We run seabed surveys from hired boats and build our own field gear, and I want us to design our own torpedo-shaped autonomous underwater vehicle. We'd build about 12 a year. It has to lie in the open cradles we already have, which hold a 324 mm round hull from below. Keep it under 4.8 m long so it fits the van, and under 300 kg ready to launch. It works in sea water down to 1,500 m, from -2 °C in the water to 40 °C on deck.

A normal job is 30 hours at 3 knots, at 250 W on average with all sensors running, and it needs 5 knots for getting through a current. It must answer the helm from a standstill too, because we often start a line right beside a structure. Our electrical gear is nominally 30 V. It carries side-scan sonar, a Doppler log, inertial navigation and an acoustic modem, it talks to us by radio and satellite on the surface, and I want one spare outlet for a customer's sensor.

The crew are two people on a wet deck. They should be able to put in fresh batteries within half an hour, without opening anything that keeps sea pressure out, and without one person lifting more than 16 kg. We pick the vehicle up with an ordinary shackle near the middle, and put lines on both ends. Each of those points has to take twice the vehicle's weight. If everything goes dead it must still float up, with at least 2 kg to spare, and on a serious fault I want it to come up faster than that.

# The design

## What 1,500 m and 5 knots ask

- **Pressure:** 1,500 m of sea water is 15.1 MPa.
- **Energy:** 250 W × 30 h = 7.5 kWh.
- **Drag at 5 knots (2.57 m/s):** ½ × 1,025 × 2.57² × 0.0824 m² × 0.25 = 70 N. That is 180 W of useful work, or 300 W at the shaft at 60% propeller efficiency.
- **Lifting:** my mass sum with foam and oil is 272.2 kg, so twice the weight is 5.3 kN.

## Where to keep the sea out

| Choice | Alternative | Why it loses |
|---|---|---|
| Flooded hull with two small dry housings | One 324 mm pressure hull | At equal stress the wall grows from 9.5 to 16.2 mm, and every battery change opens a seal of hull size |
| Batteries in oil at sea pressure | Five dry battery housings | Eight cell blocks need 312 mm of 190 mm tube: 4.5 kg of tube, 5 kg of caps and 9.6 kg of cells make 19 kg, over the 16 kg limit |
| Propeller and duct that swing together | Fixed propeller with fins | Fins give no force at a standstill; 70 N of thrust turned 15°, 2.12 m behind the lift point, gives 38 N m |

The skin therefore only gives shape. About 141 litres of syntactic foam at 385 kg/m³ give 141 × (1.025 − 0.385) = 90 kg of lift. Ordinary foam would crush, so the grade must be on every order.

The dry housings are 190 mm outside with 9.5 mm walls. Hoop stress is 159 MPa at the bore and 167 MPa at the slightly wider seal bores, against about 240 MPa yield. With D = 180.5 mm at mid-wall, a long tube buckles at 2E/(1−ν²) × (t/D)³ = 22.6 MPa, 1.5 times the working pressure before the caps help.

## Five packs that one person can lift

Eight blocks of 3.7 V in series make 29.6 V and weigh 9.6 kg. With 2.3 kg of case, 1 kg of lid, 1 kg of oil and about 0.6 kg of fittings I estimate 14.5 kg a pack, to be weighed. Five packs stand two, two and one along the bay. They drop over guide pins onto blind-mate plugs in an oil-filled junction box, so no housing is opened. The pins sit at unequal distances, 120 and 140 mm, from the pack's middle, so a pack goes in one way round only.

Forty blocks of 180 Wh would hold 7.2 kWh, not 7.5, and another block in each string would raise the bus voltage. So each block holds 220 Wh in the same size and at the same 1.2 kg, which asks 183 Wh/kg of it. That makes 8.8 kWh. A job needs 7,500 / 40 = 187.5 Wh from each block, or 85%, still to be had at −2 °C and from aged cells. A pack that gives less than 1.5 kWh at −2 °C is replaced.

## A frame that can be picked up in the middle

Two channel rails 100 mm high run through each of three sections, between milled rings. The pair has about 1.9 × 10⁶ mm⁴. With the mass spread evenly, a middle lift at twice the weight gives 5.3 kN × 4.32 m / 8 = 2.9 kN m, and about 75 MPa in the rails between their screw holes. Through the 8 mm holes for the cover's inserts the pair keeps about 1.2 × 10⁶ mm⁴ and sees 121 MPa, against about 240 MPa yield. Carried by its ends, the section joints see about 1.9 kN m, or 12 kN on each loaded rail screw against 22 kN at yield.

The lift bail stands on a beam between two hoops 420 mm apart. At its screw holes the beam sees about 118 MPa. The beam comes off for a battery change, so its bolts go into steel inserts. The lift bail is 20 mm rod, and takes an ordinary shackle whose jaws open wider than that. Reckoned like the end bails below, its crown sees 84 N m and 107 MPa.

The end bails are 22 mm rod. Treated as a frame with fixed feet, the crown sees about 84 N m on a pull straight up. In 16 mm rod that would be 210 MPa, right at the yield point of annealed 316 (about 205); in 22 mm rod it is 80 MPa. A level pull across the hull bends each leg with 5.3 kN × 64 mm / 2 = 170 N m. That makes 163 MPa, where 16 mm rod would see 420 MPa.

The legs stand 18 mm deep in their arms and press on the sockets' rims with about 170 MPa, against about 240 MPa yield; sockets 10 mm deep would see 510 MPa. The sockets fit closely across the hull, and are 1 mm longer than the rod along it to take up the error of the bend. The legs are bedded in them with retaining compound. A level pull along the hull puts about 12 kN on an M8 foot screw, and one across it about 11 kN, pull and shear together, on a screw at the arm's root, against 22 kN at yield. The nose ring and the steering plate, which carry the arms, need a proof pull.

## Steering inside the tail

The duct hangs in a gimbal ring with ±15° on both axes. A rotary drive at each pivot would need a gearbox and a rotating seal beside the ring. Linear screws lie ahead of it in the taper instead, and hold position without a brake. At 650 rpm and 1 mm lead the rod moves 10.8 mm/s.

| Axis | Needed at 5 knots | Available | Limit |
|---|---|---|---|
| Pitch | 10 N m | 13.5 rated, 17.5 peak | 46 mm lever at the weak end |
| Yaw | 10 N m | 10.5 rated, 13.5 peak | 36 mm lever at the weak end |
| Propeller | 3.8 N m at 750 rpm | 4 rated, 6 peak | motor 1.1 N m × 4; gearhead good for 8 |

The 10 N m is an estimate. Peak rod force is 380 N, which 0.18 N m gives at about a third screw efficiency. The 4 mm cross pin in the 10 mm propeller shaft sees 600 N a side at peak torque, 48 MPa. Nine vanes in the duct swirl the water against the propeller's torque, which would otherwise roll the hull.

Motor, actuators and tail controller share one oil volume. A spring-loaded piston keeps it above sea pressure.

## Materials and processes at twelve a year

| Family | Material | Process | What it asks of the shape |
|---|---|---|---|
| Skin | ABS, 6 mm | vacuum forming, routing | open shells that leave the plug; sliding screws for heat growth |
| Foam | syntactic foam | profiling, ball milling; the nose block turned | mostly constant sections, rounded pockets |
| Frame rings, arms, lids | 6061-T6, anodised | milling | flat faces, cutter-sized corners |
| Rails | 6061-T6 | sawn from one extrusion | one section, three lengths |
| Housings, actuators, motor bodies | 6061-T6, anodised | turning | the seal seats of each end cut in one chucking |
| Nose clamp | 6063-T6 | rolled V channel | 15° flanks |
| Bails, handles | 316 | bent rod | tapped feet, no welds |
| Shafts, pins, rods | 316 | turning | stepped diameters |
| Pack cases | ABS | milled from block | straight-sided pockets |
| Duct, propeller, mast | PA12 | sintered, sealed, painted | free curves without tools |

Zinc anodes sit on bare seats on each dry housing, pack lid and moving aluminium body of the tail. Bought parts include cells, sensors, computers, connectors, the frameless motor, gearhead, steppers, bearings and seals.

## Wires and oil tubes

A power and a data chain run through all five pack plugs. From the junction box one cable of each goes to either housing, with a 20 A fuse in each power branch. The tail drives' wires run inside three oil tubes, with slack for the gimbal. A spare payload port has a switched supply, and another has data. The shore socket charges the packs in place.

## Building it and changing batteries

Packs, housings and the tailcone are closed as separate units. The tailcone is filled with oil under vacuum, propeller up, before it joins the tail section. The three sections then bolt together from the open bay, and the nose clamps on.

For a battery change the crew undo 12 cover screws and two beam bolts, lift out the beam and three foam blocks, and exchange the packs.

## Check against the brief

| Target | Verdict |
|---|---|
| 324 mm cradles | Met from below. The nose band's trunnions stand 10.7 mm proud to port, 330 mm from the tip, and the sliding screw heads 1.6 mm near the seams |
| Under 4.8 m | Met: 4.32 m |
| Under 300 kg | Met on paper: my sum is 272.2 kg; to be weighed |
| 1,500 m | To be tested: the housing tubes hold by calculation and the foam is rated for 2,000 m, but the caps are weakened by their ports and need a proof test |
| −2 to 40 °C | To be tested, above all the oil bladders |
| 30 h at 250 W | To be tested: 8.8 kWh gives 35.2 h when new; 85% of it must be left at −2 °C and with age |
| 5 knots | To be tested; shaft torque has only 5% in hand |
| Helm from standstill | 38 N m calculated; to be tested |
| 30 V | Met: 29.6 V nominal |
| Sensors, surface links, spare outlet | Met as drawn: sonar, Doppler log, inertial unit, acoustic modem, radio and satellite modem are fitted, and two payload ports are spare |
| No pressure seal opened | Met: the packs unplug in the flooded bay, and both dry housings stay shut |
| 16 kg lift | To be weighed before release: 14.5 kg estimated, only 9% under the limit |
| Half an hour | To be tested |
| Twice the weight at each point | Middle: met by calculation with the hull drained: 121 MPa in the rails and 118 MPa in the beam against about 240, and 107 MPa in the bail against about 205. Ends: to be tested; bails, sockets, arms and their screws hold by calculation, with 163 MPa in the rod on a level pull across the hull, but the nose ring and the steering plate behind the arms need a proof pull |
| Floats dead by 2 kg | To be tested: about 2.3 kg estimated, set with trim bars in a tank |
| Faster ascent | Met on paper: dropping the 4.1 kg steel weight adds 3.6 kg of lift; the release is to be tested |

Yaw is the other thin margin: 5% on rated torque at full helm and 5 knots, against an estimated load that must be measured in the water before release.

design.py (build123d, millimetres) builds the pieces and their assembly, and ends with product, the parts list, where each made piece names the folder of its shop programs. Part 1 of 5:

FILE: design.py
"""Free-flooding survey submersible, 324 mm by 4,320 mm, with five battery packs and one gimballed, ducted propeller."""
import math

from build123d import *

# Stations (_Y) run aft from the nose tip; heights (_Z) count from the hull's axis.

# Hull: 324 mm is the 12.75 inch size of lightweight torpedo handling gear
HULL_R, LENGTH, SKIN = 162, 4320, 6
FRAME_R = HULL_R - SKIN - 0.2
SEAM, END_GAP = 0.25, 0.8  # half the gap between two shells: along them, and at their ends, where they grow in the sun
SLIDE_HOLE, SLIDE_SHOULDER = 10, 7  # the outer shell screws let the skin slide on the frame
GLUE_LINE = 0.15
TIP_Y, JOINT_Y, BAY_Y, TAIL_Y, TAPER_Y, SKIN_END_Y = 90, 330, 1345, 2780, 3740, 4195
TIP_ARC, TIP_EDGE, NOSE_ARC, TAIL_ARC = 220, 14, 750, 1500
JOINT_GAP = 15  # from the nose joint to the shell on each side
NOSE_Y, PAYLOAD_Y = JOINT_Y - JOINT_GAP, JOINT_Y + JOINT_GAP
EDGE_ANGLE = 75  # shell screws, from the crown or the keel
PAYLOAD_SCREWS_Y = range(400, 1300, 295)
BAY_SCREWS_Y = range(1400, 2750, 265)
TAIL_SCREWS_Y = range(2835, 3700, 280)
NOSE_SCREW_Y, NOSE_SCREW_ANGLES = 305, range(0, 360, 60)
FLOOD_D, FLOOD_ANGLE, FLOOD_Y = 12, 65, (490, 790, 1090)
VENT_D, VENT_ANGLE, VENT_Y, TRANSPONDER_VENT_ANGLE = 5, 25, range(440, 1200, 230), 15
COVER_HOLE_D, COVER_HOLE_ROWS, COVER_HOLE_ANGLES = 8, (-150, 170), (-18, -10, 10, 18)
TIP_VENT_SLOPE, TIP_VENT_ANGLES = 25, (45, 135, 225, 315)
PORT_Y, FRONT_PORT_Y, PORT, CROWN_HOLE_D = 1270, 400, (28, 36), 24
DRAIN_PITCH, PAYLOAD_DRAINS_Y, TAIL_DRAINS_Y = 250, (598, 905, 1222), (2890, 3488, 3755)  # under the spaces between the foam blocks
WELL_D = 130  # belly openings for the log and the drop weight
SOUND_X, SOUND_WELL, SOUND_WELL_X = 80, (80, 44, 20), 62  # the sound velocity sensor stands to starboard of the log, in a bay of its well
SONAR_R, SONAR_DIP, SONAR_WINDOW = 138, 31, (52, 368, 8)

# Threads: pitch, clearance hole, head diameter
PITCH = {3: 0.5, 4: 0.7, 5: 0.8, 6: 1, 8: 1.25, 10: 1, 12: 1.25, 16: 1, 20: 1.5}
CLEAR = {3: 3.4, 4: 4.5, 5: 5.5, 6: 6.6, 8: 9}
HEAD = {3: 5.5, 4: 7, 5: 8.5, 6: 10, 8: 13}
CORD, GROOVE_DEEP, SLIDING_DEEP, GROOVE_W = 2, 1.55, 1.65, 2.8  # small O-rings, at rest and sliding
GASKET, GASKET_GAP, WASHER_T, LOCK_WASHER_T = 1, 0.8, 1.6, 2
CONNECTOR_L, DRIVE_PLUG_L, FITTING_L, FITTING_STUD, ELBOW_R, ELBOW_L = 45, 36, 18, 8, 12, 24
ANODE, SMALL_ANODE, BUTTON_ANODE, BUTTON_THREAD, CAP_ANODE_Z, BRIDGE_ANODE_X = (40, 14), (30, 8), (16, 6), 7.5, -50, 45

# Nose joint
FLANGE_R, FLANGE_W, FLANK_ANGLE, NECK_R, JOINT_RING_T, NOSE_SEAT_R = 153, 5, 15, 146, 33, 154.3
DOWEL_Z = -125  # the pin that clocks the nose
NOSE_ANODE = (-125, 12)  # in the flooded room beside the nose foam's flat
CLAMP_W, CLAMP_IN_R, CLAMP_FLOOR_R, CLAMP_ARC = 28, 147, 154, 176
BAND_T, BAND_W, BAND_GRIP, TRUNNION_D, TRUNNION_PITCH = 0.8, 16, 40, 12, 32
BAND_R, BAND_SCREW_X = HULL_R - BAND_T, HULL_R + 4.7
AXIS_Z = HULL_R

# Frame
RING_T, WINDOW_R, WINDOW_W, WINDOW_CORNER, SPOKE_W, BAR_Z = 20, 132, 224, 11, 60, (-14, 38)
PORTS_X, PORTS_Z, CABLE_SLOT, LIMBER, LIMBER_Z = range(-48, 49, 24), 12, (130, 28), (100, 24), -128
RAIL_X, RAIL_H, RAIL_WALL, CHANNEL_H, CHANNEL_CORNER = 136, 100, 4, 62, 2  # an extruded channel that opens toward the skin
RAIL_SLOT_H, RAIL_SLOT_PITCH, RAIL_WEB, RAIL_LAND = 30, 90, 20, 15
RAIL_ENDS = [(x, z) for x in (142, -142) for z in (40, -40)]
RAIL_SCREW_Z, RAIL_SEAT_X = 22, RAIL_X + RAIL_WALL
JOINT_BOLTS = [(x, z) for z in (62, -62) for x in (130, -130)]  # beside the rails' flanges, where the open bay gives room for a driver
JOINT_PINS = [(x, PORTS_Z) for x in (100, -100)]
PAYLOAD_RAIL_Y = (JOINT_Y + JOINT_RING_T, BAY_Y - RING_T)
BAY_RAIL_Y = (BAY_Y + RING_T, TAIL_Y - RING_T)
TAIL_RAIL_Y = (TAIL_Y + RING_T, TAPER_Y - RING_T)

# Battery bay
BAY_MID_Y, PACK_PITCH = (BAY_Y + TAIL_Y) / 2, 420
HOOPS_Y = (BAY_MID_Y - PACK_PITCH / 2, BAY_MID_Y + PACK_PITCH / 2)
HOOP_TOP, HOOP_BAR, HOOP_TOP_BAR, HOOP_WINDOW_R, THREAD_INSERT_L, RAIL_INSERT_L = 110, 22, 32, 116, 16, 10
DECK_Z, DECK_T, DECK_W, TONGUE_W, DECK_SCREW_X = -101, 6, 220, 90, 85
BOX_L, BOX_W, BOX_H, BOX_WALL, BOX_FLOOR, BOX_CORNER, BOX_LAND = 1355, 124, 30, 14, 4, 12, 1.5
BOX_SCREWS = [(x, y) for x in (56.5, -56.5) for y in range(-660, 661, 110)]
DECK_PORTS = [(x, y) for y in (-648, 648) for x in (-24, 24)]
DECK_BLADDERS, DECK_FUSES, DECK_ANODES = ([(0, -y), (0, y)] for y in (624, 650, 688))
DECK_FILL = (0, -560)
BEAM_W, BEAM_Z, LIFT_Y = 40, (125, 153), 2065  # the lift bail stands over the centre of mass

# Battery pack
PACK_L, PACK_W, PACK_H, PACK_CORNER = 381, 133, 159, 6
PACK_X = PACK_W / 2 + 1
PACK_PLACES = [(PACK_X, -PACK_PITCH, 0), (-PACK_X, -PACK_PITCH, 180), (PACK_X, 0, 0), (-PACK_X, 0, 180), (0, PACK_PITCH, 0)]
LID_TOP, BOSS_H, SKIRT_T, SKIRT_PLAY, CASE_H = 6, 3, 3.2, 0.3, 139
CASE_FLOOR, CASE_BILGE, CAVITY, CAVITY_CORNER = 20, 24, (113, 355), 14
LID_SCREWS = [(x, y) for x in (61.5, -61.5) for y in range(-175, 176, 70)]
CELL, CELL_BED, WELL_L, PARTITION_T, PARTITION_H = (112, 39, 117), 0.2, 28, 6.5, 60  # a block fills half a litre
CELL_ROW_L = (CAVITY[1] - WELL_L) / 2 - PARTITION_T
CELLS_Y = [s * (WELL_L / 2 + PARTITION_T + CELL_BED + CELL[1] / 2 + (CELL[1] + CELL_BED) * k) for s in (-1, 1) for k in range(4)]
LID_H = PACK_H - CASE_FLOOR - CELL[2] - SKIRT_PLAY
LID_RIM = LID_H - PACK_H + CASE_H + GASKET_GAP
# A full bladder holds 110 ml. In a pack it has 47 ml of sea in it and swells as the oil shrinks; on the box it has 78 ml of oil in it and gives them up.
PACK_BLADDER, BOX_BLADDER, BLADDER_H, BLADDER_STUD = (76, 11), (74, 17), 85, 15
BLADDER_X, BLADDER_HOLE, NUT_RECESS = 17.5, 12.5, (28, 13)
SOCKET_X, PLUG_H, GUIDE_D, GUIDE_SEAT, GUIDE_H, GUIDE_TAPER = -34, 9, 10, 8, 16, 3  # the pins centre a pack 4.5 mm before its socket meets the plug
GUIDE_Y, GUIDE_HOLE, GUIDE_SLOT = (-120, 140), GUIDE_D + 0.2, 12  # unequal, so that a pack goes in one way round only
HANDLE_D, HANDLE_SPAN, HANDLE_H, HANDLE_BEND, HANDLE_Y = 10, 96, 36, 20, 160
PACK_FILL_Y, RELIEF_AT, LID_ANODE, LID_ANODE_Y = 170.5, (30, -166), (60, 12, 7), 184
BOARD_T = 1.6
PACK_BOARD, PACK_BOARD_HOLES = (90, 150), (80, 110)
PACK_PLUGS = {"cells": (-34, 0), "outlet": (34, 0), "taps": (-14, -11), "link": (36, 34), "heat": (33, -15)}

# Bails and top fittings
BAIL_D, LIFT_BAIL_D, BAIL_SPAN, BAIL_H, BAIL_BEND = 22, 20, 100, 64, 30
BAIL_ARM, BAIL_ARM_Z, BAIL_GUSSET, BAIL_REACH, BAIL_SOCKET = (48, 186, 28), 84, (50, 56), 115, 18
BAIL_ARM_SCREWS = [(x, BAIL_ARM_Z + z) for z in (10, 46) for x in (16, -16)]
SENSOR_ARM, SENSOR_ARM_Z, SHORE_ARM_L, STUD_SLOT, STUD_L = (40, 135, 12), 128, 72, 12.5, 20
SENSOR_ARM_SCREWS = [(x, SENSOR_ARM_Z) for x in (8, -8)]
SWITCH_REACH, MODEM_REACH, TRANSPONDER_REACH = 40, 85, 117
TRANSPONDER_D, TRANSPONDER_H, MODEM_D, MODEM_H = 56, 70, 62, 72
MAST_Y, MAST_H, MAST_STEM, MAST_FOOT, MAST_SCREW_Y, MAST_BORE = 3155, 372, (32, 48), (56, 116, 8), 49, 14
MAST_HEAD, MAST_HEAD_Y, STROBE_Y, GPS_Y = (50, 122, 20), 16, -22, 46
MAST_PLATE_W, MAST_PLATE_T, MAST_WAY_D, ANTENNA_L, ANTENNA_BORE = 60, 8, 24, 300, 7

# Pressure housings
TUBE_R, TUBE_BORE_R, TUBE_SEAL_R, TUBE_L = 95, 85.5, 86, 540
CAP_FLANGE, CAP_SPIGOT, CAP_SCREW_R, CAP_SCREWS, WIRE_WAY = 12, 25, 90.5, 6, 6.5
CAP_CORD, CAP_GROOVE_R, CAP_GROOVE_W, CAP_GROOVES = 3.5, 83.25, 4.4, (5, 14)
PAYLOAD_HOUSING_Y, MAIN_HOUSING_Y = 905, 3185
SADDLE_SPAN, SADDLE_SCREW_X, SADDLE_SLIT, STRAP_R, STRAP_EAR, STRAP_TOP = 390, 106, 1, 107, 49, 134
# At depth a tube shrinks by 0.31 mm; disc springs under the saddle screws follow it, and keep 2.1 of their 3 kN
DISC_D, DISCS_FREE, DISCS_H = 14, 12.25, 11.2
SADDLE_HOLE_D, SADDLE_HOLE_R, SADDLE_HOLE_ANGLES = 36, 125, (-45, 45)
TRAY_T, TRAY_W, TRAY_L, TRAY_Z, TRAY_FLANGE, TRAY_BEND = 3, 129, 452, -45, 40, 4
TRAY_LIP, TRAY_LIP_SETBACK = 20, 30
TRAY_SCREWS = [(x, -22) for x in (-50, 0, 50)]
TRAY_RING_R, TRAY_RING_T, TRAY_RING_WINDOW_R, TRAY_RING_BAR = TUBE_BORE_R - 0.3, 6, 75, (-32, -12)
TRAY_RING_WINDOW_W, CHASSIS_PLUG_X, CHASSIS_PLUG_STUD = 114, 70, 14
UNIT_AT, UNIT_HOLES, STACK_AT, STACK_FOOT = 368, (100, 100), 225, 12
PC104, PC104_HOLES, PC104_GAP = (90.17, 95.89), [(5.08, 5.08), (85.09, 5.08), (8.89, 90.81), (82.55, 90.81)], 15.24  # PC/104: card, its holes, and the room between two cards
STACK_HOLES = [(x - PC104[0] / 2, y - PC104[1] / 2) for x, y in PC104_HOLES]
CARDS_Z = [STACK_FOOT + k * (PC104_GAP + BOARD_T) for k in range(4)]
STACK_H = CARDS_Z[-1] + BOARD_T
RADIO_CAN, BACKUP_HOLDER = (50, 60, 12), (62, 58, 16)  # the holder takes four AA cells
POWER_AT, POWER_BOARD, POWER_HOLES, STANDOFF_H = 100, (130, 100), (120, 90), 8
POWER_PLUGS = {"bus": (-54, 22), "heavy": (54, 22), "stop": (-4, 15), "depth": (-32, -42), "leak": (-46, -42), "link": (4, -39), "shore": (44, -39)}
PROBE, PROBE_Z, PROBE_WAY = (24, 10, 6), -74, (-46, 36)
OUTLETS = [(21 * k - 7.5, -24.5) for k in range(4)]
SONAR_WAY, SONAR_NOTCH = (130, -10), (124, -14)
TRIM_D, TRIM_L, TRIM_ANGLES = 34, 90, (-22.5, -7.5, 7.5, 22.5)  # seats of the trim bars, from the keel
TRIM_FITTED = [(0, 1, 2), (2,), (2,)]  # the seats in use on the first three saddles, for water of 1025 kg/m3
BRIDGE_W, BRIDGE_T, BRIDGE_SCREW_Y, BRIDGE_HOLES = 60, 12, 18, (40, 40)
WELL_REACH, WEIGHT_D, WEIGHT_H, BELLY_Z = 114, 124, 45, -150
WEIGHT_Y, LOG_Y = PAYLOAD_RAIL_Y[0] + WELL_REACH, TAIL_RAIL_Y[1] - WELL_REACH
BRIDGE_Z = -RAIL_SCREW_Z - BRIDGE_T / 2

# Foam: 141 litres. With it and 10 litres of oil the vehicle weighs 272.2 kg, and displaces 2.3 kg more of sea water.
FOAM_GRADE = "epoxy syntactic foam, 385 kg/m3, rated for 2000 m"
TOP_FOAM_L, TOP_FOAM_W, FOAM_GROOVE, HANDLE_SLOT, HANDLE_SLOT_Y = 398, 276, (44, 122), (24, 43), 165
FINGER_Y, FINGER, LIFT_SLOT, TOP_FOAM_END = 125, 32, (70, 150), 68
SIDE_FOAM_X, SIDE_FOAM_TOP, FOAM_CORNER = (68, RAIL_X - 1), 57, 11
SLAB_L, END_TUNNEL, HOOP_FOAM_L, FOAM_Z = 84, (76, 26), 35, 30
BELLY_FOAM_X, BELLY_FOAM_L, BOX_REBATE = (8, DECK_W / 2), 400, (BOX_W / 2 + 1, DECK_T - DECK_Z + BOX_H + GLUE_LINE)
RAIL_FOAM_L, RAIL_FOAM_H = 180, CHANNEL_H - 2 * CHANNEL_CORNER
WELL_FOAM_Z, BRIDGE_GROOVE = 16, (BRIDGE_W + 2, 1 - BRIDGE_Z)
NOSE_FLAT, TIP_GUTTER = 92, (88, 82)  # the gutter's radius and station
NOSE_FOAM_R, BLOCK_L, TUNNEL_W, BLOCK_Z, SHAFT_WAY_D = 147, 226, 126, -15, 30
SLEEVE_L, COLLAR_L, CROWN_L, SLEEVE_R = SADDLE_SPAN - RING_T - 2, 92, 50, TUBE_R + 1
SLEEVE_Z, CABLE_LANE_X, NECK_L, KEEL_W, KEEL_R = 0.5, 124, 58, 188, 120
GUTTER_DEEP, COVER_GUTTER = 6, (26, 140)  # ways for air and water behind the holes in the skin
INSERT_L, INSERT_BORE_R, INSERT_R = 128, 82, (155.5, 150)
CONE_Y, CONE_L, CONE_R, CONE_X, PORT_CONE_X, CONE_GROOVE_X = 3988, 146, (144, 120), 40, 93, 100

# Tail frame and gimbal; _T stations count aft from the gimbal's centre
GIMBAL_Y, TILT = 4190, 15
STRUT, STRUT_X, STRUT_SCREW_Z = (16, 140, 60), 100, 20
CROWN_STRUT_Z = BAIL_ARM_Z + BAIL_GUSSET[1] / 2  # in line with the bail arm, whose pull it takes to the tail ring
PLATE_T, PLATE_R, PLATE_WINDOW, PLATE_WINDOW_Z, DRIVER_WAY_R = 12, 147.8, (150, 125), 17, 10
PLATE_Y = TAPER_Y + STRUT[1] + PLATE_T
ANODES = [(x, -105) for x in (-34, 34)]
FORK_H, FORK_SCREWS, FORK_DOWELS, DOWEL = 24, [(132, z) for z in (6, -6)], [(118, z) for z in (7, -7)], (5, 16)
GIMBAL_R, GIMBAL_BORE_R, GIMBAL_FLAT, GIMBAL_T = 71, 58, 68, (-16, 10)
FORK_X = (GIMBAL_FLAT + 1.4, 81.2)
PIVOT_D, PIVOT_BODY, PIVOT_NOSE, PIVOT_HEAD = 6, 11.9, 8, (14, 2.5)
HORN_FOOT, HORN_POST, HORN_REACH, HORN_SCREW = (9, 35, 5), 17.8, 26, 13
CLEVIS_SEAT, CLEVIS_GAP, CLEVIS_DEEP, CLEVIS_CORNER = -1, 6.2, 10, 2.9
PITCH_LEVER, YAW_LEVER, YAW_CRANK, YAW_SPLAY, CRANK_Z = 63, 54, 8, 3, 20
PITCH_HORN_X = -4  # both pitch horns stand to starboard, so that the yaw actuator's elbow swings past the pitch actuator
YAW_FOOT = YAW_LEVER - YAW_CRANK
SUPPORT_X, SUPPORT_Z, SUPPORT_POST_R, SUPPORT_SCREWS = (51, 66), (-38, -20.5), 8, [(59.5, -24.8), (55.3, -33)]
SUPPORT_ANODE = (59, -44)

# Linear actuator, from its rear pin
ACTUATOR_L, EYE_T, EYE_D, EYE_PIN = 230, 4.8, 7, 5
EYE_OFFSET = CLEVIS_SEAT + 1 + EYE_T / 2
CAN_R, CAN_BORE_R, CAN_BACK, CAN_FLOOR, CAN_END, CAN_PORT, CAN_SCREW = 22, 18.5, 12, 20, 109, 27, 104
CAN_STEP, CAN_STEP_R, CAN_FLAT, CAN_MOUTH_R, CAN_CONE = 36, 12, 20, 19.5, (98, 100.5)
CAN_SCREW_ANGLES = (90, 210, 330)
STEPPER_FACE, BARREL_R, BARREL_END, ROD_D, ROD_START, SCREW_END = 90, 13, 182, 12, 120, 152
STEPPER_LAND, CAN_SEAL, ROD_SEAL, OIL_WAY_R, OIL_WAY_D = 1.5, 95.5, 158, 14, 2.5
BARREL_BLEED, BARREL_FLAT, BLEED_FLAT_L, ROD_OIL_WAY, CAN_ANODE = 148, 12, 12, 135, (CAN_BACK + CAN_FLOOR) / 2
ROD_STOP, NUT_FLANGE_D = 140, 14  # the nut's flange meets a shoulder in the barrel before the rod's oil way reaches the seal
ROD_BUSH, WIPER, ROD_LAND_D, ROD_NECK_D = (14, 15), (18, 4), 12.3, 11
WIPER_SEAT = BARREL_END - WIPER[1]
BUSH_SEAT = WIPER_SEAT - ROD_BUSH[1]

# Thruster but for duct and propeller
CARRIER_R, CARRIER_FLAT, CARRIER_T, CARRIER_BORE_R = 56.5, 55, (-14, 62), 27
HUB_T, HUB_R, HUB_SEAT_R, HUB_STEP_T, HUB_NOSE_R = (26, 66), (50, 33), 36, 44, 26
HUB_BLEED_T, HUB_FLAT = 53.25, 23
HUB_SCREW_T, HUB_SCREW_R, HUB_SCREW_ANGLES = 35, 41, (30, 150, 270)
GEARHEAD_T, GEARHEAD_SCREW_R, GEARHEAD_PILOT, GEAR_RATIO, OIL_GROOVE = (-2, 28), 21, (19, 5.8), 4, (6, 1.5)
SHAFT_BEARINGS_T, SEAL_T, SHAFT_T, PROP_SEAT_T = (30.2, 44), 54.5, (16, 95), 72
SEAL_TRACK_D, SEAL_LEAD_IN = 11.94, 3  # DIN 3760: a track of 12 h11, and a taper that opens the lip
MOTOR_R, MOTOR_BORE_R, MOTOR_END_T, MOTOR_FLANGE_R, MOTOR_FLANGE, MOTOR_SCREW_R = 32, 25, -84, 41, 6, 36.5
MOTOR_CAP, MOTOR_CAP_SCREW_R, MOTOR_PORT = 6, 28.5, 16.5
STATOR_T, ROTOR_BEARINGS_T, ROTOR_END_T = (-60, -24), (-80, -14), 11
DUCT_R, DUCT_BORE_R, DUCT_T, VANES, VANE_ANGLE = 155, 146, (55, 112), 9, -6
PROP_R, PROP_PITCH, PROP_T, BLADES, PROP_SCREW_T = 143, 240, 95, 3, 113
DRIVE_PIN, DRIVE_PIN_T = (4, 24), 78
BLADE_ROWS = [(14, 28, 11), (40, 34, 9.5), (70, 40, 7.5), (100, 38, 5.5), (125, 29, 3.6), (PROP_R, 16, 2.4)]  # radius, chord, thickness

# Tail controller and oil compensator, from the tail ring
BASE_R, BASE_T, BASE_SPIGOT, BASE_SCREWS = 80, 10, 10, [(0, 52), (45, -30), (-45, -30)]
POT_R, POT_BORE_R, POT_ROOM, POT_END, POT_SCREW_R, POT_PORT_R = 75, 67, 70, 82, 71, 58
POT_FOOT, POT_WALL_R, POT_PORT_ANGLES, POT_FILL_ANGLE, POT_BLEED_ANGLE = 30, 70.5, (90, 160, 20), 125, 55
TAIL_BOARD_R, TAIL_BOARD_HOLES, TAIL_BOARD_WAY = 64, (80, 80), (-38, 24)
TAIL_PLUGS = {"bus": (-55, -2), "motor": (0, 52), "yaw": (-14, -51), "pitch": (14, -51), "hall": (50, 22), "link": (-33, -23)}
COMP_R, COMP_BORE_R, COMP_L, COMP_FLANGE_R, COMP_WALL, COMP_SCREW_R, COMP_BOSS = 36, 31, 72, 46, 6, 41, 8
PISTON_AT, PISTON_H, PISTON_CROWN = 26, 30, 8
PISTON_STROKE = (COMP_BOSS - PISTON_AT, COMP_L - COMP_WALL - PISTON_H - PISTON_AT)  # 54 ml for depth and cold, 30 ml for heat
SPRING_D, SPRING_WIRE, SPRING_FREE = 45, 3, 64
SPRING_L = COMP_L - COMP_WALL - PISTON_AT - PISTON_CROWN

ON = (Align.CENTER, Align.CENTER, Align.MIN)
UNDER = (Align.CENTER, Align.CENTER, Align.MAX)
CUT, KEEP = Mode.SUBTRACT, Mode.INTERSECT
ACROSS = Plane(origin=(0, 0, 0), x_dir=(-1, 0, 0), z_dir=(0, 1, 0))  # a cross-section that is extruded aft


# ---------------------------------------------------------------- features

def toward(point, way):
    return Location(Plane(point, z_dir=way))


def polar(radius, angle):
    return radius * math.cos(math.radians(angle)), radius * math.sin(math.radians(angle))


def around(radius, count, start=45):
    return [polar(radius, start + 360 * k / count) for k in range(count)]


def corners(size):
    return [(sx * size[0] / 2, sy * size[1] / 2) for sx in (1, -1) for sy in (1, -1)]


def on_top(points, z):
    return [Pos(x, y, z) for x, y in points]


def beneath(points, z):
    return [Pos(x, y, z) * Rot(180, 0, 0) for x, y in points]


def radial(radius, z, angles):
    """Places on a round piece that look away from its axis."""
    return [Rot(0, 0, a) * Pos(radius, 0, z) * Rot(0, 90, 0) for a in angles]


def on_skin(stations, angles, radius=HULL_R):
    """Places on the hull that look outward; angles count from the crown."""
    return [Rot(0, a, 0) * Pos(0, y, radius) for a in angles for y in stations]


def hole(places, d, depth):
    with Locations(*places):
        Cylinder(d / 2, depth, align=UNDER, mode=CUT)


def tapped(places, d, depth):
    """A thread at its major diameter, with the tap drill's run-out below it."""
    hole(places, d, depth)
    hole(places, d - PITCH[d], depth + 2.5 * PITCH[d])


def counterbored(places, d, depth):
    hole(places, CLEAR[d], depth)
    hole(places, HEAD[d] + 1, d + 0.5)


def countersunk(places, d, depth):
    hole(places, CLEAR[d], depth)
    with Locations(*places):
        Cone(0, 1.12 * d, 1.12 * d, align=UNDER, mode=CUT)


def profile(*points):
    """The half section of a round piece from (radius, z) corners; a third number chamfers that corner."""
    outline = []
    for before, (r, z, *size), after in zip(points[-1:] + points[:-1], points, points[1:] + points[:1]):
        here = Vector(r, z)
        outline += [here + (Vector(*other[:2]) - here).normalized() * size[0] for other in (before, after)] if size else [here]
    return Plane.XZ * Face(Wire.make_polygon(outline))


def sleeve(inner, outer, z0, z1, mode=Mode.ADD):
    revolve(profile((inner, z0), (outer, z0), (outer, z1), (inner, z1)), Axis.Z, mode=mode)


def seal_groove(bore_r, z, deep=GROOVE_DEEP):
    sleeve(bore_r - deep, bore_r, z - GROOVE_W / 2, z + GROOVE_W / 2, CUT)


def span(x0, x1, y0, y1, mode=Mode.ADD):
    with Locations(((x0 + x1) / 2, (y0 + y1) / 2)):
        Rectangle(abs(x1 - x0), abs(y1 - y0), mode=mode)


def drive_flat(radius, z0, z1):
    with Locations((0, radius, z0)):
        Box(2 * radius, 2, z1 - z0, align=ON, mode=CUT)


def d_bore(d, play):
    with BuildSketch() as bore:
        Circle((d + play) / 2)
        span(-d, d, d / 2 - 1 + play / 2, d, CUT)
    return bore.sketch


# ---------------------------------------------------------------- skin

def nose_radius(y):
    return HULL_R - NOSE_ARC + math.sqrt(NOSE_ARC ** 2 - (PAYLOAD_Y - y) ** 2)


TIP_SLOPE = math.asin((PAYLOAD_Y - TIP_Y) / NOSE_ARC)
TIP_CENTRE = (nose_radius(TIP_Y) - TIP_ARC * math.cos(TIP_SLOPE), -TIP_ARC * math.sin(TIP_SLOPE))


def tip_section(depth, start=0):
    """All that lies deeper than this under the tip's skin; z runs forward from the tip's seam."""
    with BuildSketch() as section:
        span(0, HULL_R, start, TIP_Y - depth)
        with Locations(TIP_CENTRE):
            Circle(TIP_ARC - depth, mode=KEEP)
        fillet(section.vertices().group_by(Axis.Y)[-1].sort_by(Axis.X)[-1], TIP_EDGE - depth)
    return Plane.XZ * section.face()


def nose_section(depth, start=0, end=NOSE_Y - TIP_Y):
    """The same for the nose shell; z runs forward from its rear edge."""
    with BuildSketch() as section:
        span(0, HULL_R + 1, start, end)
        with Locations((HULL_R - NOSE_ARC, NOSE_Y - PAYLOAD_Y)):
            Circle(NOSE_ARC - depth, mode=KEEP)
    return Plane.XZ * section.face()


def hull_section(depth, y0, y1):
    """The same for the parallel body and the tail's taper, between two stations."""
    r, arc = HULL_R - depth, TAIL_ARC - depth
    with BuildSketch() as section:
        if y1 <= TAPER_Y:
            span(0, r, y0, y1)
        else:
            end = (r - arc + math.sqrt(arc ** 2 - (y1 - TAPER_Y) ** 2), y1)
            with BuildLine():
                Polyline(end, (0, y1), (0, y0), (r, y0), (r, TAPER_Y))
                RadiusArc((r, TAPER_Y), end, -arc)
            make_face()
    return section.face()


def make_nose_tip():
    with BuildPart() as tip:
        revolve(tip_section(0), Axis.Z)
        revolve(tip_section(SKIN), Axis.Z, mode=CUT)
        hole([p * Rot(0, -TIP_VENT_SLOPE, 0) * Pos(0, 0, TIP_ARC) for p in radial(*TIP_CENTRE, TIP_VENT_ANGLES)], VENT_D, 2 * SKIN)
    return tip.part


NOSE_ARM_Y = JOINT_Y - JOINT_RING_T
NOSE_SCREWS = radial(nose_radius(NOSE_SCREW_Y), NOSE_Y - NOSE_SCREW_Y, NOSE_SCREW_ANGLES)
NOSE_BAIL_HOLES = [toward((0, HULL_R, NOSE_Y - NOSE_ARM_Y + BAIL_REACH + s * BAIL_SPAN / 2), (0, 1, 0)) for s in (1, -1)]


def make_nose_shell():
    with BuildPart() as shell:
        revolve(nose_section(0, end=NOSE_Y - TIP_Y - GLUE_LINE), Axis.Z)
        revolve(nose_section(SKIN), Axis.Z, mode=CUT)
        countersunk(NOSE_SCREWS, 5, 2 * SKIN)
        hole([p * Pos(0, 0, 1) for p in NOSE_SCREWS], 11.2, 1)
        hole(NOSE_BAIL_HOLES, BAIL_D + 3, 45)
    return shell.part


def fixed_stations(screws):
    return screws[len(screws) // 2 - 1:][:2]


def sliding_stations(screws):
    return [y for y in screws if y not in fixed_stations(screws)]


def half_shell(y0, y1, screws, openings=(), holes=(), windows=()):
    """A formed half with its crown up. openings: (station, width, length, corner, and x if off centre); holes: (diameter, places); windows: (station, angle)."""
    with BuildPart() as shell:
        revolve(hull_section(0, y0 + END_GAP, y1 - END_GAP), Axis.Y)
        revolve(hull_section(SKIN, y0, y1), Axis.Y, mode=CUT)
        split(bisect_by=Plane.XY.offset(SEAM))
        for y, width, length, corner, *x in openings:
            with BuildSketch(Pos(sum(x), y)):
                Circle(corner) if width == length else RectangleRounded(width, length, corner)
            extrude(amount=HULL_R + 1, mode=CUT)
        for y, angle in windows:
            with BuildSketch(*on_skin([y], [angle])):
                RectangleRounded(*SONAR_WINDOW)
            extrude(amount=2 * SKIN, both=True, mode=CUT)
        countersunk(on_skin(fixed_stations(screws), (EDGE_ANGLE, -EDGE_ANGLE)), 5, 2 * SKIN)
        hole(on_skin(sliding_stations(screws), (EDGE_ANGLE, -EDGE_ANGLE)), SLIDE_HOLE, 2 * SKIN)
        for d, places in holes:
            hole(places, d, 2 * SKIN)
    return shell.part


def drains(stations):
    return FLOOD_D, on_skin(stations, (0,))


def round_opening(y, d):
    return y, d, d, d / 2


def saddles(housing_y):
    return [housing_y - SADDLE_SPAN / 2, housing_y + SADDLE_SPAN / 2]


TRANSPONDER_Y = PAYLOAD_RAIL_Y[0] + TRANSPONDER_REACH
BAIL_SLOT = (BAIL_D + 6, BAIL_SPAN + BAIL_D + 6, 8)
PAYLOAD_TOP = dict(y0=PAYLOAD_Y, y1=BAY_Y, screws=PAYLOAD_SCREWS_Y,
                   openings=[round_opening(TRANSPONDER_Y, TRANSPONDER_D + 6), (PORT_Y, *PORT, 6), (FRONT_PORT_Y, *PORT, 6)],
                   holes=[(FLOOD_D, on_skin(FLOOD_Y, (FLOOD_ANGLE, -FLOOD_ANGLE))), (VENT_D, on_skin(VENT_Y, (VENT_ANGLE, -VENT_ANGLE))),
                          (VENT_D, on_skin([TRANSPONDER_Y], (TRANSPONDER_VENT_ANGLE, -TRANSPONDER_VENT_ANGLE))), (CROWN_HOLE_D, on_skin(saddles(PAYLOAD_HOUSING_Y), (0,)))])
PAYLOAD_BELLY = dict(y0=PAYLOAD_Y, y1=BAY_Y, screws=PAYLOAD_SCREWS_Y, openings=[round_opening(WEIGHT_Y, WELL_D)], holes=[drains(PAYLOAD_DRAINS_Y)],
                     windows=[(PAYLOAD_HOUSING_Y, s * (90 - SONAR_DIP)) for s in (1, -1)])
BAY_COVER = dict(y0=BAY_Y, y1=TAIL_Y, screws=BAY_SCREWS_Y, openings=[(LIFT_Y, 36, 130, 8)],
                 holes=[(COVER_HOLE_D, on_skin([LIFT_Y + y for y in COVER_HOLE_ROWS], COVER_HOLE_ANGLES))])
BAY_BELLY = dict(y0=BAY_Y, y1=TAIL_Y, screws=BAY_SCREWS_Y, holes=[drains(range(1437, TAIL_Y, DRAIN_PITCH))])
TAIL_TOP = dict(y0=TAIL_Y, y1=SKIN_END_Y, screws=TAIL_SCREWS_Y,
                openings=[round_opening(TAIL_RAIL_Y[0] + MODEM_REACH, MODEM_D + 8), (MAST_Y, MAST_FOOT[0] + 10, MAST_FOOT[1] + 10, 32), (PLATE_Y + BAIL_REACH, *BAIL_SLOT)],
                holes=[(VENT_D, on_skin(range(2900, TAPER_Y, DRAIN_PITCH), (FLOOD_ANGLE, -FLOOD_ANGLE)))])
TAIL_BELLY = dict(y0=TAIL_Y, y1=SKIN_END_Y, screws=TAIL_SCREWS_Y, openings=[round_opening(LOG_Y, WELL_D), (LOG_Y, *SOUND_WELL, SOUND_WELL_X)], holes=[drains(TAIL_DRAINS_Y)])


def make_payload_fairing():
    return half_shell(**PAYLOAD_TOP)


def make_payload_belly():
    return half_shell(**PAYLOAD_BELLY)


def make_battery_cover():
    return half_shell(**BAY_COVER)


def make_battery_belly():
    return half_shell(**BAY_BELLY)


def make_tail_fairing():
    return half_shell(**TAIL_TOP)


def make_tail_belly():
    return half_shell(**TAIL_BELLY)


def flank(r):
    """How far the sloping back of a joint ring's flange lies from the joint, at this radius."""
    return FLANGE_W + (FLANGE_R - r) * math.tan(math.radians(FLANK_ANGLE))


CLAMP_SECTION = [(r, s * z) for s, order in ((1, 1), (-1, -1)) for r, z in
                 [(BAND_R, BAND_W / 2 + 0.3), (HULL_R, BAND_W / 2 + 0.3), (HULL_R, CLAMP_W / 2), (CLAMP_IN_R, CLAMP_W / 2),
                  (CLAMP_IN_R, flank(CLAMP_IN_R)), (CLAMP_FLOOR_R, flank(CLAMP_FLOOR_R))][::order]]


def make_joint_clamp():
    """Half of the V ring that wedges the flanges of both joint rings together; its floor stays clear of them."""
    with BuildPart() as clamp:
        revolve(profile(*CLAMP_SECTION), Axis.Z, CLAMP_ARC)
    return clamp.part


def bow(d, width, height, bend, thread):
    """A rod bent to a U in the XZ plane, tapped in both feet."""
    with BuildPart() as rod:
        with BuildLine(Plane.XZ):
            FilletPolyline((-width / 2, 0), (-width / 2, height), (width / 2, height), (width / 2, 0), radius=bend)
        with BuildSketch(Pos(-width / 2, 0)):
            Circle(d / 2)
        sweep()
        tapped(beneath([(width / 2, 0), (-width / 2, 0)], 0), thread, 2.5 * thread - 1)
    return rod.part


def make_bail():
    return bow(BAIL_D, BAIL_SPAN, BAIL_H + BAIL_SOCKET, BAIL_BEND, 8)


def make_lift_bail():
    return bow(LIFT_BAIL_D, BAIL_SPAN, BAIL_H, BAIL_BEND, 8)


def make_mast():
    foot, (thick, chord) = MAST_FOOT[2], MAST_STEM
    with BuildPart() as mast:
        with BuildSketch():
            SlotOverall(MAST_FOOT[1], MAST_FOOT[0], rotation=90)
        extrude(amount=foot)
        for z, flare in ((foot, 1.6), (foot + 12, 1.25), (foot + 26, 1.06), (foot + 42, 1)):
            with BuildSketch(Plane.XY.offset(z)):
                Ellipse(flare * chord / 2, flare * thick / 2, rotation=90)
        loft()
        extrude(mast.faces().sort_by(Axis.Z)[-1], amount=MAST_H - foot - 42)
        sleeve(0, 11, MAST_H, MAST_H + 6)
        hole([Pos(0, 0, MAST_H + 6)], MAST_BORE, MAST_H + 6)
        hole(on_top([(0, MAST_SCREW_Y), (0, -MAST_SCREW_Y)], foot), CLEAR[6], foot)
    return mast.part


def mast_wire_way():
    """From the stem's bore to the strobe and the GPS antenna"""
    with BuildSketch(Pos(0, (STROBE_Y + GPS_Y) / 2, 6)) as slot:
        SlotCenterToCenter(GPS_Y - STROBE_Y, 8, rotation=90)
    return slot.sketch


def make_mast_head():
    width, length, height = MAST_HEAD
    with BuildPart() as head:
        with BuildSketch(Pos(0, MAST_HEAD_Y)):
            SlotOverall(length, width, rotation=90)
        extrude(amount=height)
        fillet(head.edges().group_by(Axis.Z)[0], 8)
        fillet(head.edges().group_by(Axis.Z)[-1], 4)
        hole(beneath([(0, 0)], 0), 22.3, 6.5)
        extrude(mast_wire_way(), 9, mode=CUT)
        hole([Pos(0, STROBE_Y, height)], 26.3, 6)
        hole([Pos(0, GPS_Y, height)], 36.3, 6)
    return head.part


# ---------------------------------------------------------------- frame

def ring_windows(bar=BAR_Z, limber=False):
    """Two windows beside the spoke, one over the sill, the cable slot in the cross bar, and a limber hole in the sill."""
    with BuildSketch() as windows:
        Circle(WINDOW_R)
        Rectangle(WINDOW_W, 2 * HULL_R, mode=KEEP)
        span(-HULL_R, HULL_R, *bar, CUT)
        span(-SPOKE_W / 2, SPOKE_W / 2, 0, HULL_R, CUT)
        span(-HULL_R, HULL_R, -HULL_R, DECK_Z - DECK_T, CUT)
        fillet(windows.vertices(), WINDOW_CORNER)
        with Locations((0, PORTS_Z)):
            SlotOverall(*CABLE_SLOT)
        if limber:
            with Locations((0, LIMBER_Z)):
                SlotOverall(*LIMBER)
    return windows.sketch


def joint_section(seat_r):
    return profile((0, 0), (FLANGE_R, 0), (FLANGE_R, FLANGE_W), (NECK_R, flank(NECK_R)), (NECK_R, JOINT_GAP), (seat_r, JOINT_GAP), (seat_r, JOINT_RING_T), (0, JOINT_RING_T))


def deep_seats(points, d):
    """Screw heads lie behind the groove, clear of the clamp."""
    hole(beneath(points, 0), CLEAR[d], JOINT_RING_T)
    hole(beneath(points, 0), HEAD[d] + 1, JOINT_GAP + d + 0.5)


def make_nose_ring():
    with BuildPart() as ring:
        revolve(joint_section(NOSE_SEAT_R), Axis.Z)
        extrude(ring_windows(), JOINT_RING_T, mode=CUT)
        deep_seats(BAIL_ARM_SCREWS, 8)
        hole(beneath([(0, DOWEL_Z)], 0), GUIDE_D + 0.3, GUIDE_H + 1)
        tapped(radial(NOSE_SEAT_R, JOINT_Y - NOSE_SCREW_Y, NOSE_SCREW_ANGLES), 5, 12)
        tapped(on_top([NOSE_ANODE], JOINT_RING_T), 4, BUTTON_THREAD)
    return ring.part


def make_front_ring():
    with BuildPart() as ring:
        revolve(joint_section(FRAME_R), Axis.Z)
        extrude(ring_windows(), JOINT_RING_T, mode=CUT)
        deep_seats(RAIL_ENDS, 8)
        deep_seats(SENSOR_ARM_SCREWS, 6)
        hole(beneath([(0, DOWEL_Z)], 0), GUIDE_SEAT, JOINT_RING_T)
    return ring.part


def make_section_ring():
    """The end of the payload or tail section that is bolted to the bay; z = 0 is the joint."""
    with BuildPart() as ring:
        Cylinder(FRAME_R, RING_T, align=ON)
        extrude(ring_windows(limber=True), RING_T, mode=CUT)
        counterbored(beneath(RAIL_ENDS, 0), 8, RING_T)
        counterbored(beneath(SENSOR_ARM_SCREWS, 0), 6, RING_T)
        tapped(beneath(JOINT_BOLTS, 0), 8, RING_T)
        hole(beneath(JOINT_PINS, 0), GUIDE_D, RING_T)
    return ring.part


def make_bay_bulkhead():
    with BuildPart() as ring:
        Cylinder(FRAME_R, RING_T, align=ON)
        extrude(ring_windows(limber=True), RING_T, mode=CUT)
        counterbored(beneath(RAIL_ENDS, 0), 8, RING_T)
        hole(beneath(JOINT_BOLTS, 0), CLEAR[8], RING_T)
        hole(beneath(JOINT_PINS, 0), GUIDE_SEAT, RING_T)
    return ring.part


STRUT_SCREWS = corners((2 * STRUT_X, 2 * STRUT_SCREW_Z))
CROWN_STRUT_SCREWS = [(0, CROWN_STRUT_Z + s * STRUT_SCREW_Z) for s in (1, -1)]


def make_tail_ring():
    with BuildPart() as ring:
        Cylinder(FRAME_R, RING_T, align=ON)
        extrude(ring_windows((-42, BAR_Z[1]), limber=True), RING_T, mode=CUT)
        counterbored(beneath(RAIL_ENDS, 0), 8, RING_T)
        counterbored(on_top(STRUT_SCREWS + CROWN_STRUT_SCREWS, RING_T), 8, RING_T)
        counterbored(on_top(BASE_SCREWS, RING_T), 6, RING_T)
    return ring.part


def rail_section():
    with BuildSketch() as section:
        Circle(FRAME_R)
        span(RAIL_X, HULL_R, -RAIL_H / 2, RAIL_H / 2, KEEP)
        span(RAIL_SEAT_X, HULL_R, -CHANNEL_H / 2, CHANNEL_H / 2, CUT)
        fillet(section.vertices().group_by(Axis.X)[1], CHANNEL_CORNER)
    return section.face()


def sideways(x, stations, heights):
    """Places on both sides of the hull that look outboard."""
    return [toward((s * x, y, z), (s, 0, 0)) for s in (1, -1) for y in stations for z in heights]


def rail_slots(ends, frames):
    """Slots along the neutral axis lighten the rail between its screws."""
    stations = sorted([ends[0] + RING_T, *frames, ends[1] - RING_T])
    with BuildSketch() as slots:
        for a, b in zip(stations, stations[1:]):
            free = b - a - 2 * RAIL_LAND
            count = round(free / RAIL_SLOT_PITCH - 0.1)
            for k in range(count):
                with Locations((a + RAIL_LAND + (k + 0.5) * free / count, 0)):
                    SlotOverall(round(free / count) - RAIL_WEB, RAIL_SLOT_H)
    return slots.sketch


def rail(ends, screws, frames, shell_thread=5):
    """The port rail between two stations; turned about the hull's axis it is the starboard one."""
    with BuildPart() as bar:
        extrude(Plane.XZ.offset(-ends[1]) * rail_section(), ends[1] - ends[0], dir=(0, -1, 0))
        tapped([toward((x, y, z), (0, way, 0)) for y, way in zip(ends, (-1, 1)) for x, z in RAIL_ENDS if x > 0], 8, 22)
        hole(on_skin(screws, (EDGE_ANGLE, 180 - EDGE_ANGLE), FRAME_R), shell_thread, 20)
        hole([toward((RAIL_SEAT_X, y, z), (1, 0, 0)) for y in frames for z in (RAIL_SCREW_Z, -RAIL_SCREW_Z)], CLEAR[6], RAIL_WALL)
        extrude(Plane.YZ * rail_slots(ends, frames), HULL_R, mode=CUT)
    return bar.part


PAYLOAD_FRAMES_Y = saddles(PAYLOAD_HOUSING_Y) + [WEIGHT_Y - BRIDGE_SCREW_Y, WEIGHT_Y + BRIDGE_SCREW_Y]
TAIL_FRAMES_Y = saddles(MAIN_HOUSING_Y) + [LOG_Y - BRIDGE_SCREW_Y, LOG_Y + BRIDGE_SCREW_Y]


def make_payload_rail():
    return rail(PAYLOAD_RAIL_Y, PAYLOAD_SCREWS_Y, PAYLOAD_FRAMES_Y)


def make_bay_rail():
    """Steel inserts take the screws of the cover, which comes off at each battery change."""
    return rail(BAY_RAIL_Y, BAY_SCREWS_Y, HOOPS_Y, shell_thread=8)


def make_tail_rail():
    return rail(TAIL_RAIL_Y, TAIL_SCREWS_Y, TAIL_FRAMES_Y)


def rail_notches(play, corner):
    with Locations((RAIL_X + 20, 0), (-RAIL_X - 20, 0)):
        RectangleRounded(40, RAIL_H + 2 * play, corner, mode=CUT)


def make_hoop():
    with BuildPart() as hoop:
        with BuildSketch():
            Circle(FRAME_R)
            span(-HULL_R, HULL_R, DECK_Z, HOOP_TOP, KEEP)
            rail_notches(5, 4.5)
        extrude(amount=RING_T / 2, both=True)
        with BuildSketch() as window:
            Circle(HOOP_WINDOW_R)
            span(-HULL_R, HULL_R, DECK_Z + HOOP_BAR, HOOP_TOP - HOOP_TOP_BAR, KEEP)
            fillet([v for v in window.vertices() if abs(v.Y) > 1], WINDOW_CORNER)
        extrude(amount=RING_T / 2, both=True, mode=CUT)
        tapped([toward((s * RAIL_X, z, 0), (s, 0, 0)) for s in (1, -1) for z in (RAIL_SCREW_Z, -RAIL_SCREW_Z)], 6, 14)
        tapped([toward((s * DECK_SCREW_X, DECK_Z, 0), (0, -1, 0)) for s in (1, -1)], 6, 16)
        tapped([toward((0, HOOP_TOP, 0), (0, 1, 0))], 12, THREAD_INSERT_L + 2)  # a steel insert takes the beam's bolt, which is undone at each battery change
    return hoop.part


def make_lift_beam():
    half = PACK_PITCH / 2
    with BuildPart() as beam:
        with BuildSketch(Plane.YZ) as side:
            span(-half - RING_T / 2, half + RING_T / 2, HOOP_TOP, BEAM_Z[1])
            span(-half + RING_T / 2, half - RING_T / 2, HOOP_TOP, BEAM_Z[0], CUT)
            fillet([v for v in side.vertices() if abs(v.Y - BEAM_Z[0]) < 0.01], 5.5)
        extrude(amount=BEAM_W / 2, both=True)
        counterbored(on_top([(0, half), (0, -half)], BEAM_Z[1]), 8, BEAM_Z[1] - HOOP_TOP)
        counterbored(beneath([(0, LIFT_Y - BAY_MID_Y + s * BAIL_SPAN / 2) for s in (1, -1)], BEAM_Z[0]), 8, BEAM_Z[1] - BEAM_Z[0])
    return beam.part

def make_bail_arm():
    """A gusseted bracket, good for a pull of twice the vehicle's weight; the bail's legs are bedded in its sockets with retaining compound.
    The sockets are close across the hull, and longer along it for the error of the bend."""
    (width, length, height), (gusset, foot) = BAIL_ARM, BAIL_GUSSET
    legs = on_top([(0, BAIL_REACH + s * BAIL_SPAN / 2) for s in (1, -1)], height)
    with BuildPart() as arm:
        with BuildSketch(Plane.YZ) as side:
            Polygon((0, 0), (length, 0), (length, height), (gusset, height), (gusset - foot + height, foot), (0, foot), align=None)
            fillet([v for v in side.vertices() if abs(v.X - gusset) < 0.01], 7)
        extrude(amount=width / 2, both=True)
        tapped([toward((x, 0, z - BAIL_ARM_Z), (0, -1, 0)) for x, z in BAIL_ARM_SCREWS], 8, 22)
        with BuildSketch(Plane.XY.offset(height)), Locations(*[(0, BAIL_REACH + s * BAIL_SPAN / 2) for s in (1, -1)]):
            SlotOverall(BAIL_D + 1, BAIL_D + 0.2, rotation=90)
        extrude(amount=-BAIL_SOCKET, mode=CUT)
        hole(legs, CLEAR[8], height)
    return arm.part


def crown_arm(length, reaches):
    """Its slots are open to the side, so that each unit goes in with its cable and plug on."""
    width, _, height = SENSOR_ARM
    with BuildPart() as arm:
        with BuildSketch():
            span(-width / 2, width / 2, 0, length)
            with Locations(*[(width / 2, y) for y in reaches]):
                SlotCenterToCenter(width, STUD_SLOT, mode=CUT)
        extrude(amount=height / 2, both=True)
        tapped([toward((x, 0, 0), (0, -1, 0)) for x, _ in SENSOR_ARM_SCREWS], 6, 16)
    return arm.part


def make_sensor_arm():
    return crown_arm(SENSOR_ARM[1], (SWITCH_REACH, MODEM_REACH, TRANSPONDER_REACH))


def make_shore_arm():
    return crown_arm(SHORE_ARM_L, (PAYLOAD_RAIL_Y[1] - PORT_Y,))


def make_mast_plate():
    mast = MAST_Y - MAIN_HOUSING_Y
    with BuildPart() as plate:
        with BuildSketch():
            RectangleRounded(MAST_PLATE_W, SADDLE_SPAN + RING_T, 5)
        extrude(amount=MAST_PLATE_T)
        hole(on_top([(0, y) for y in saddles(0)], MAST_PLATE_T), CLEAR[6], MAST_PLATE_T)
        hole([Pos(0, mast, MAST_PLATE_T)], MAST_WAY_D, MAST_PLATE_T)  # passes the cable's plug
        tapped(on_top([(0, mast + s * MAST_SCREW_Y) for s in (1, -1)], MAST_PLATE_T), 6, MAST_PLATE_T)
    return plate.part


SONARS = [polar(SONAR_R, -SONAR_DIP), polar(SONAR_R, 180 + SONAR_DIP)]
TRIM_SEATS = [polar(SONAR_R, a - 90) for a in TRIM_ANGLES]
SADDLE_GAP = SADDLE_SPAN - RING_T


def make_saddle():
    with BuildPart() as saddle:
        with BuildSketch():
            Circle(FRAME_R)
            Circle(TUBE_R, mode=CUT)
            span(-HULL_R, HULL_R, -HULL_R, 0, KEEP)
            rail_notches(5, 4.5)
            with Locations(*[polar(SADDLE_HOLE_R, a - 90) for a in SADDLE_HOLE_ANGLES]):
                Circle(SADDLE_HOLE_D / 2, mode=CUT)
            with Locations(*[(s * (SONAR_NOTCH[0] + 20), SONAR_NOTCH[1] + 20) for s in (1, -1)]):  # the sonar cables are laid in from above
                RectangleRounded(40, 40, 4.5, mode=CUT)
        extrude(amount=RING_T / 2, both=True)
        tapped([toward((s * RAIL_X, -RAIL_SCREW_Z, 0), (s, 0, 0)) for s in (1, -1)], 6, 15)
        tapped([toward((s * SADDLE_SCREW_X, 0, 0), (0, 1, 0)) for s in (1, -1)], 6, 13)
        counterbored(on_top(SONARS + TRIM_SEATS, RING_T / 2), 6, RING_T)
    return saddle.part


def make_saddle_clamp():
    with BuildPart() as clamp:
        with BuildSketch() as arch:
            Circle(STRAP_R)
            span(-SADDLE_SCREW_X - 8, SADDLE_SCREW_X + 8, 0, STRAP_EAR)
            span(-MAST_PLATE_W / 2, MAST_PLATE_W / 2, 0, STRAP_TOP)
            span(-HULL_R, HULL_R, SADDLE_SLIT, HULL_R, KEEP)
            fillet([v for v in arch.vertices() if abs(math.hypot(v.X, v.Y) - STRAP_R) < 0.01], 4.5)
            Circle(TUBE_R, mode=CUT)
        extrude(amount=RING_T / 2, both=True)
        hole([toward((s * SADDLE_SCREW_X, STRAP_EAR, 0), (0, 1, 0)) for s in (1, -1)], CLEAR[6], STRAP_EAR)
        tapped([toward((0, STRAP_TOP, 0), (0, 1, 0))], 6, 15)
    return clamp.part


def make_trim_bar():
    """0.57 kg in water. It is screwed by its end to one of twelve seats, fore and aft of the centre of mass, to set heel, lift and trim."""
    with BuildPart() as bar:
        Cylinder(TRIM_D / 2, TRIM_L, align=UNDER)
        tapped([Pos()], 6, 15)
    return bar.part


def make_bridge():
    with BuildPart() as bridge:
        Box(2 * RAIL_X, BRIDGE_W, BRIDGE_T, align=ON)
        with BuildSketch(Pos(-SOUND_X, -BRIDGE_W / 2)):
            SlotCenterToCenter(BRIDGE_W, STUD_SLOT, rotation=90)
        extrude(amount=BRIDGE_T, mode=CUT)
        hole(on_top(corners(BRIDGE_HOLES), BRIDGE_T), CLEAR[6], BRIDGE_T)
        hole([Pos(0, 0, BRIDGE_T)], 22, BRIDGE_T)
        tapped([Pos(BRIDGE_ANODE_X, 0, BRIDGE_T)], 6, BRIDGE_T)
        tapped(sideways(RAIL_X, (BRIDGE_SCREW_Y, -BRIDGE_SCREW_Y), (BRIDGE_T / 2,)), 6, 15)
    return bridge.part


# ---------------------------------------------------------------- junction box and battery packs

PACK_SEATS = [Pos(x, y) * Rot(0, 0, turn) for x, y, turn in PACK_PLACES]
PLUGS = [tuple((p * Pos(SOCKET_X, 0)).position)[:2] for p in PACK_SEATS]
GUIDES = [tuple((p * Pos(0, y)).position)[:2] for p in PACK_SEATS for y in GUIDE_Y]


def make_battery_deck():
    """The junction box's lid, on which the packs stand; its tongues lie on the sills of the bulkheads."""
    with BuildPart() as deck:
        with BuildSketch() as outline:
            Rectangle(DECK_W, BOX_L)
            Rectangle(TONGUE_W, TAIL_Y - BAY_Y - 5)
            fillet(outline.vertices(), 6)
        extrude(amount=DECK_T)
        countersunk(on_top(BOX_SCREWS, DECK_T), 5, DECK_T)
        hole(on_top(corners((2 * DECK_SCREW_X, PACK_PITCH)), DECK_T), CLEAR[6], DECK_T)
        hole(on_top(GUIDES, DECK_T), GUIDE_SEAT, DECK_T)
        hole(on_top(DECK_BLADDERS, DECK_T), BLADDER_HOLE, DECK_T)
        tapped(on_top([DECK_FILL, *DECK_ANODES], DECK_T), 6, DECK_T)
        tapped(on_top(PLUGS, DECK_T), 16, DECK_T)
        tapped(on_top(DECK_PORTS + DECK_FUSES, DECK_T), 12, DECK_T)
    return deck.part


def box_room(beyond=0):
    """Width, length and corner of a line that runs so far outside the box's cavity."""
    return BOX_W - 2 * (BOX_WALL - beyond), BOX_L - 2 * (BOX_WALL - beyond), BOX_CORNER + beyond


def box_groove():
    with BuildSketch() as groove:
        RectangleRounded(*box_room(BOX_LAND + GROOVE_W))
        RectangleRounded(*box_room(BOX_LAND), mode=CUT)
    return groove.sketch


def make_junction_box():
    """Of the deck's own alloy, so that both grow alike; it closes metal to metal on an O-ring."""
    with BuildPart() as box:
        with BuildSketch():
            RectangleRounded(BOX_W, BOX_L, 6)
        extrude(amount=BOX_H)
        with BuildSketch(Plane.XY.offset(BOX_FLOOR)):
            RectangleRounded(*box_room())
        extrude(amount=BOX_H, mode=CUT)
        extrude(Pos(0, 0, BOX_H) * box_groove(), -GROOVE_DEEP, mode=CUT)
        tapped(on_top(BOX_SCREWS, BOX_H), 5, 12)
    return box.part


def make_guide_pin():
    """Pressed in up to its shoulder with retaining compound, which also seals it."""
    r, seat = GUIDE_D / 2, GUIDE_SEAT / 2 + 0.02
    with BuildPart() as pin:
        revolve(profile((0, -DECK_T), (seat, -DECK_T, 0.5), (seat, 0), (r - 0.05, 0), (r - 0.05, GUIDE_H - GUIDE_TAPER), (r - 2, GUIDE_H), (0, GUIDE_H)), Axis.Z)
    return pin.part


def pack_rooms():
    """Two partitions keep the rows of cell blocks off the well, in which socket and bladder stand."""
    with BuildSketch() as rooms:
        RectangleRounded(CAVITY[0], WELL_L, WELL_L / 2 - 1)
        with Locations(*[(0, s * (CAVITY[1] - CELL_ROW_L) / 2) for s in (1, -1)]):
            RectangleRounded(CAVITY[0], CELL_ROW_L, CAVITY_CORNER)
    return rooms.sketch
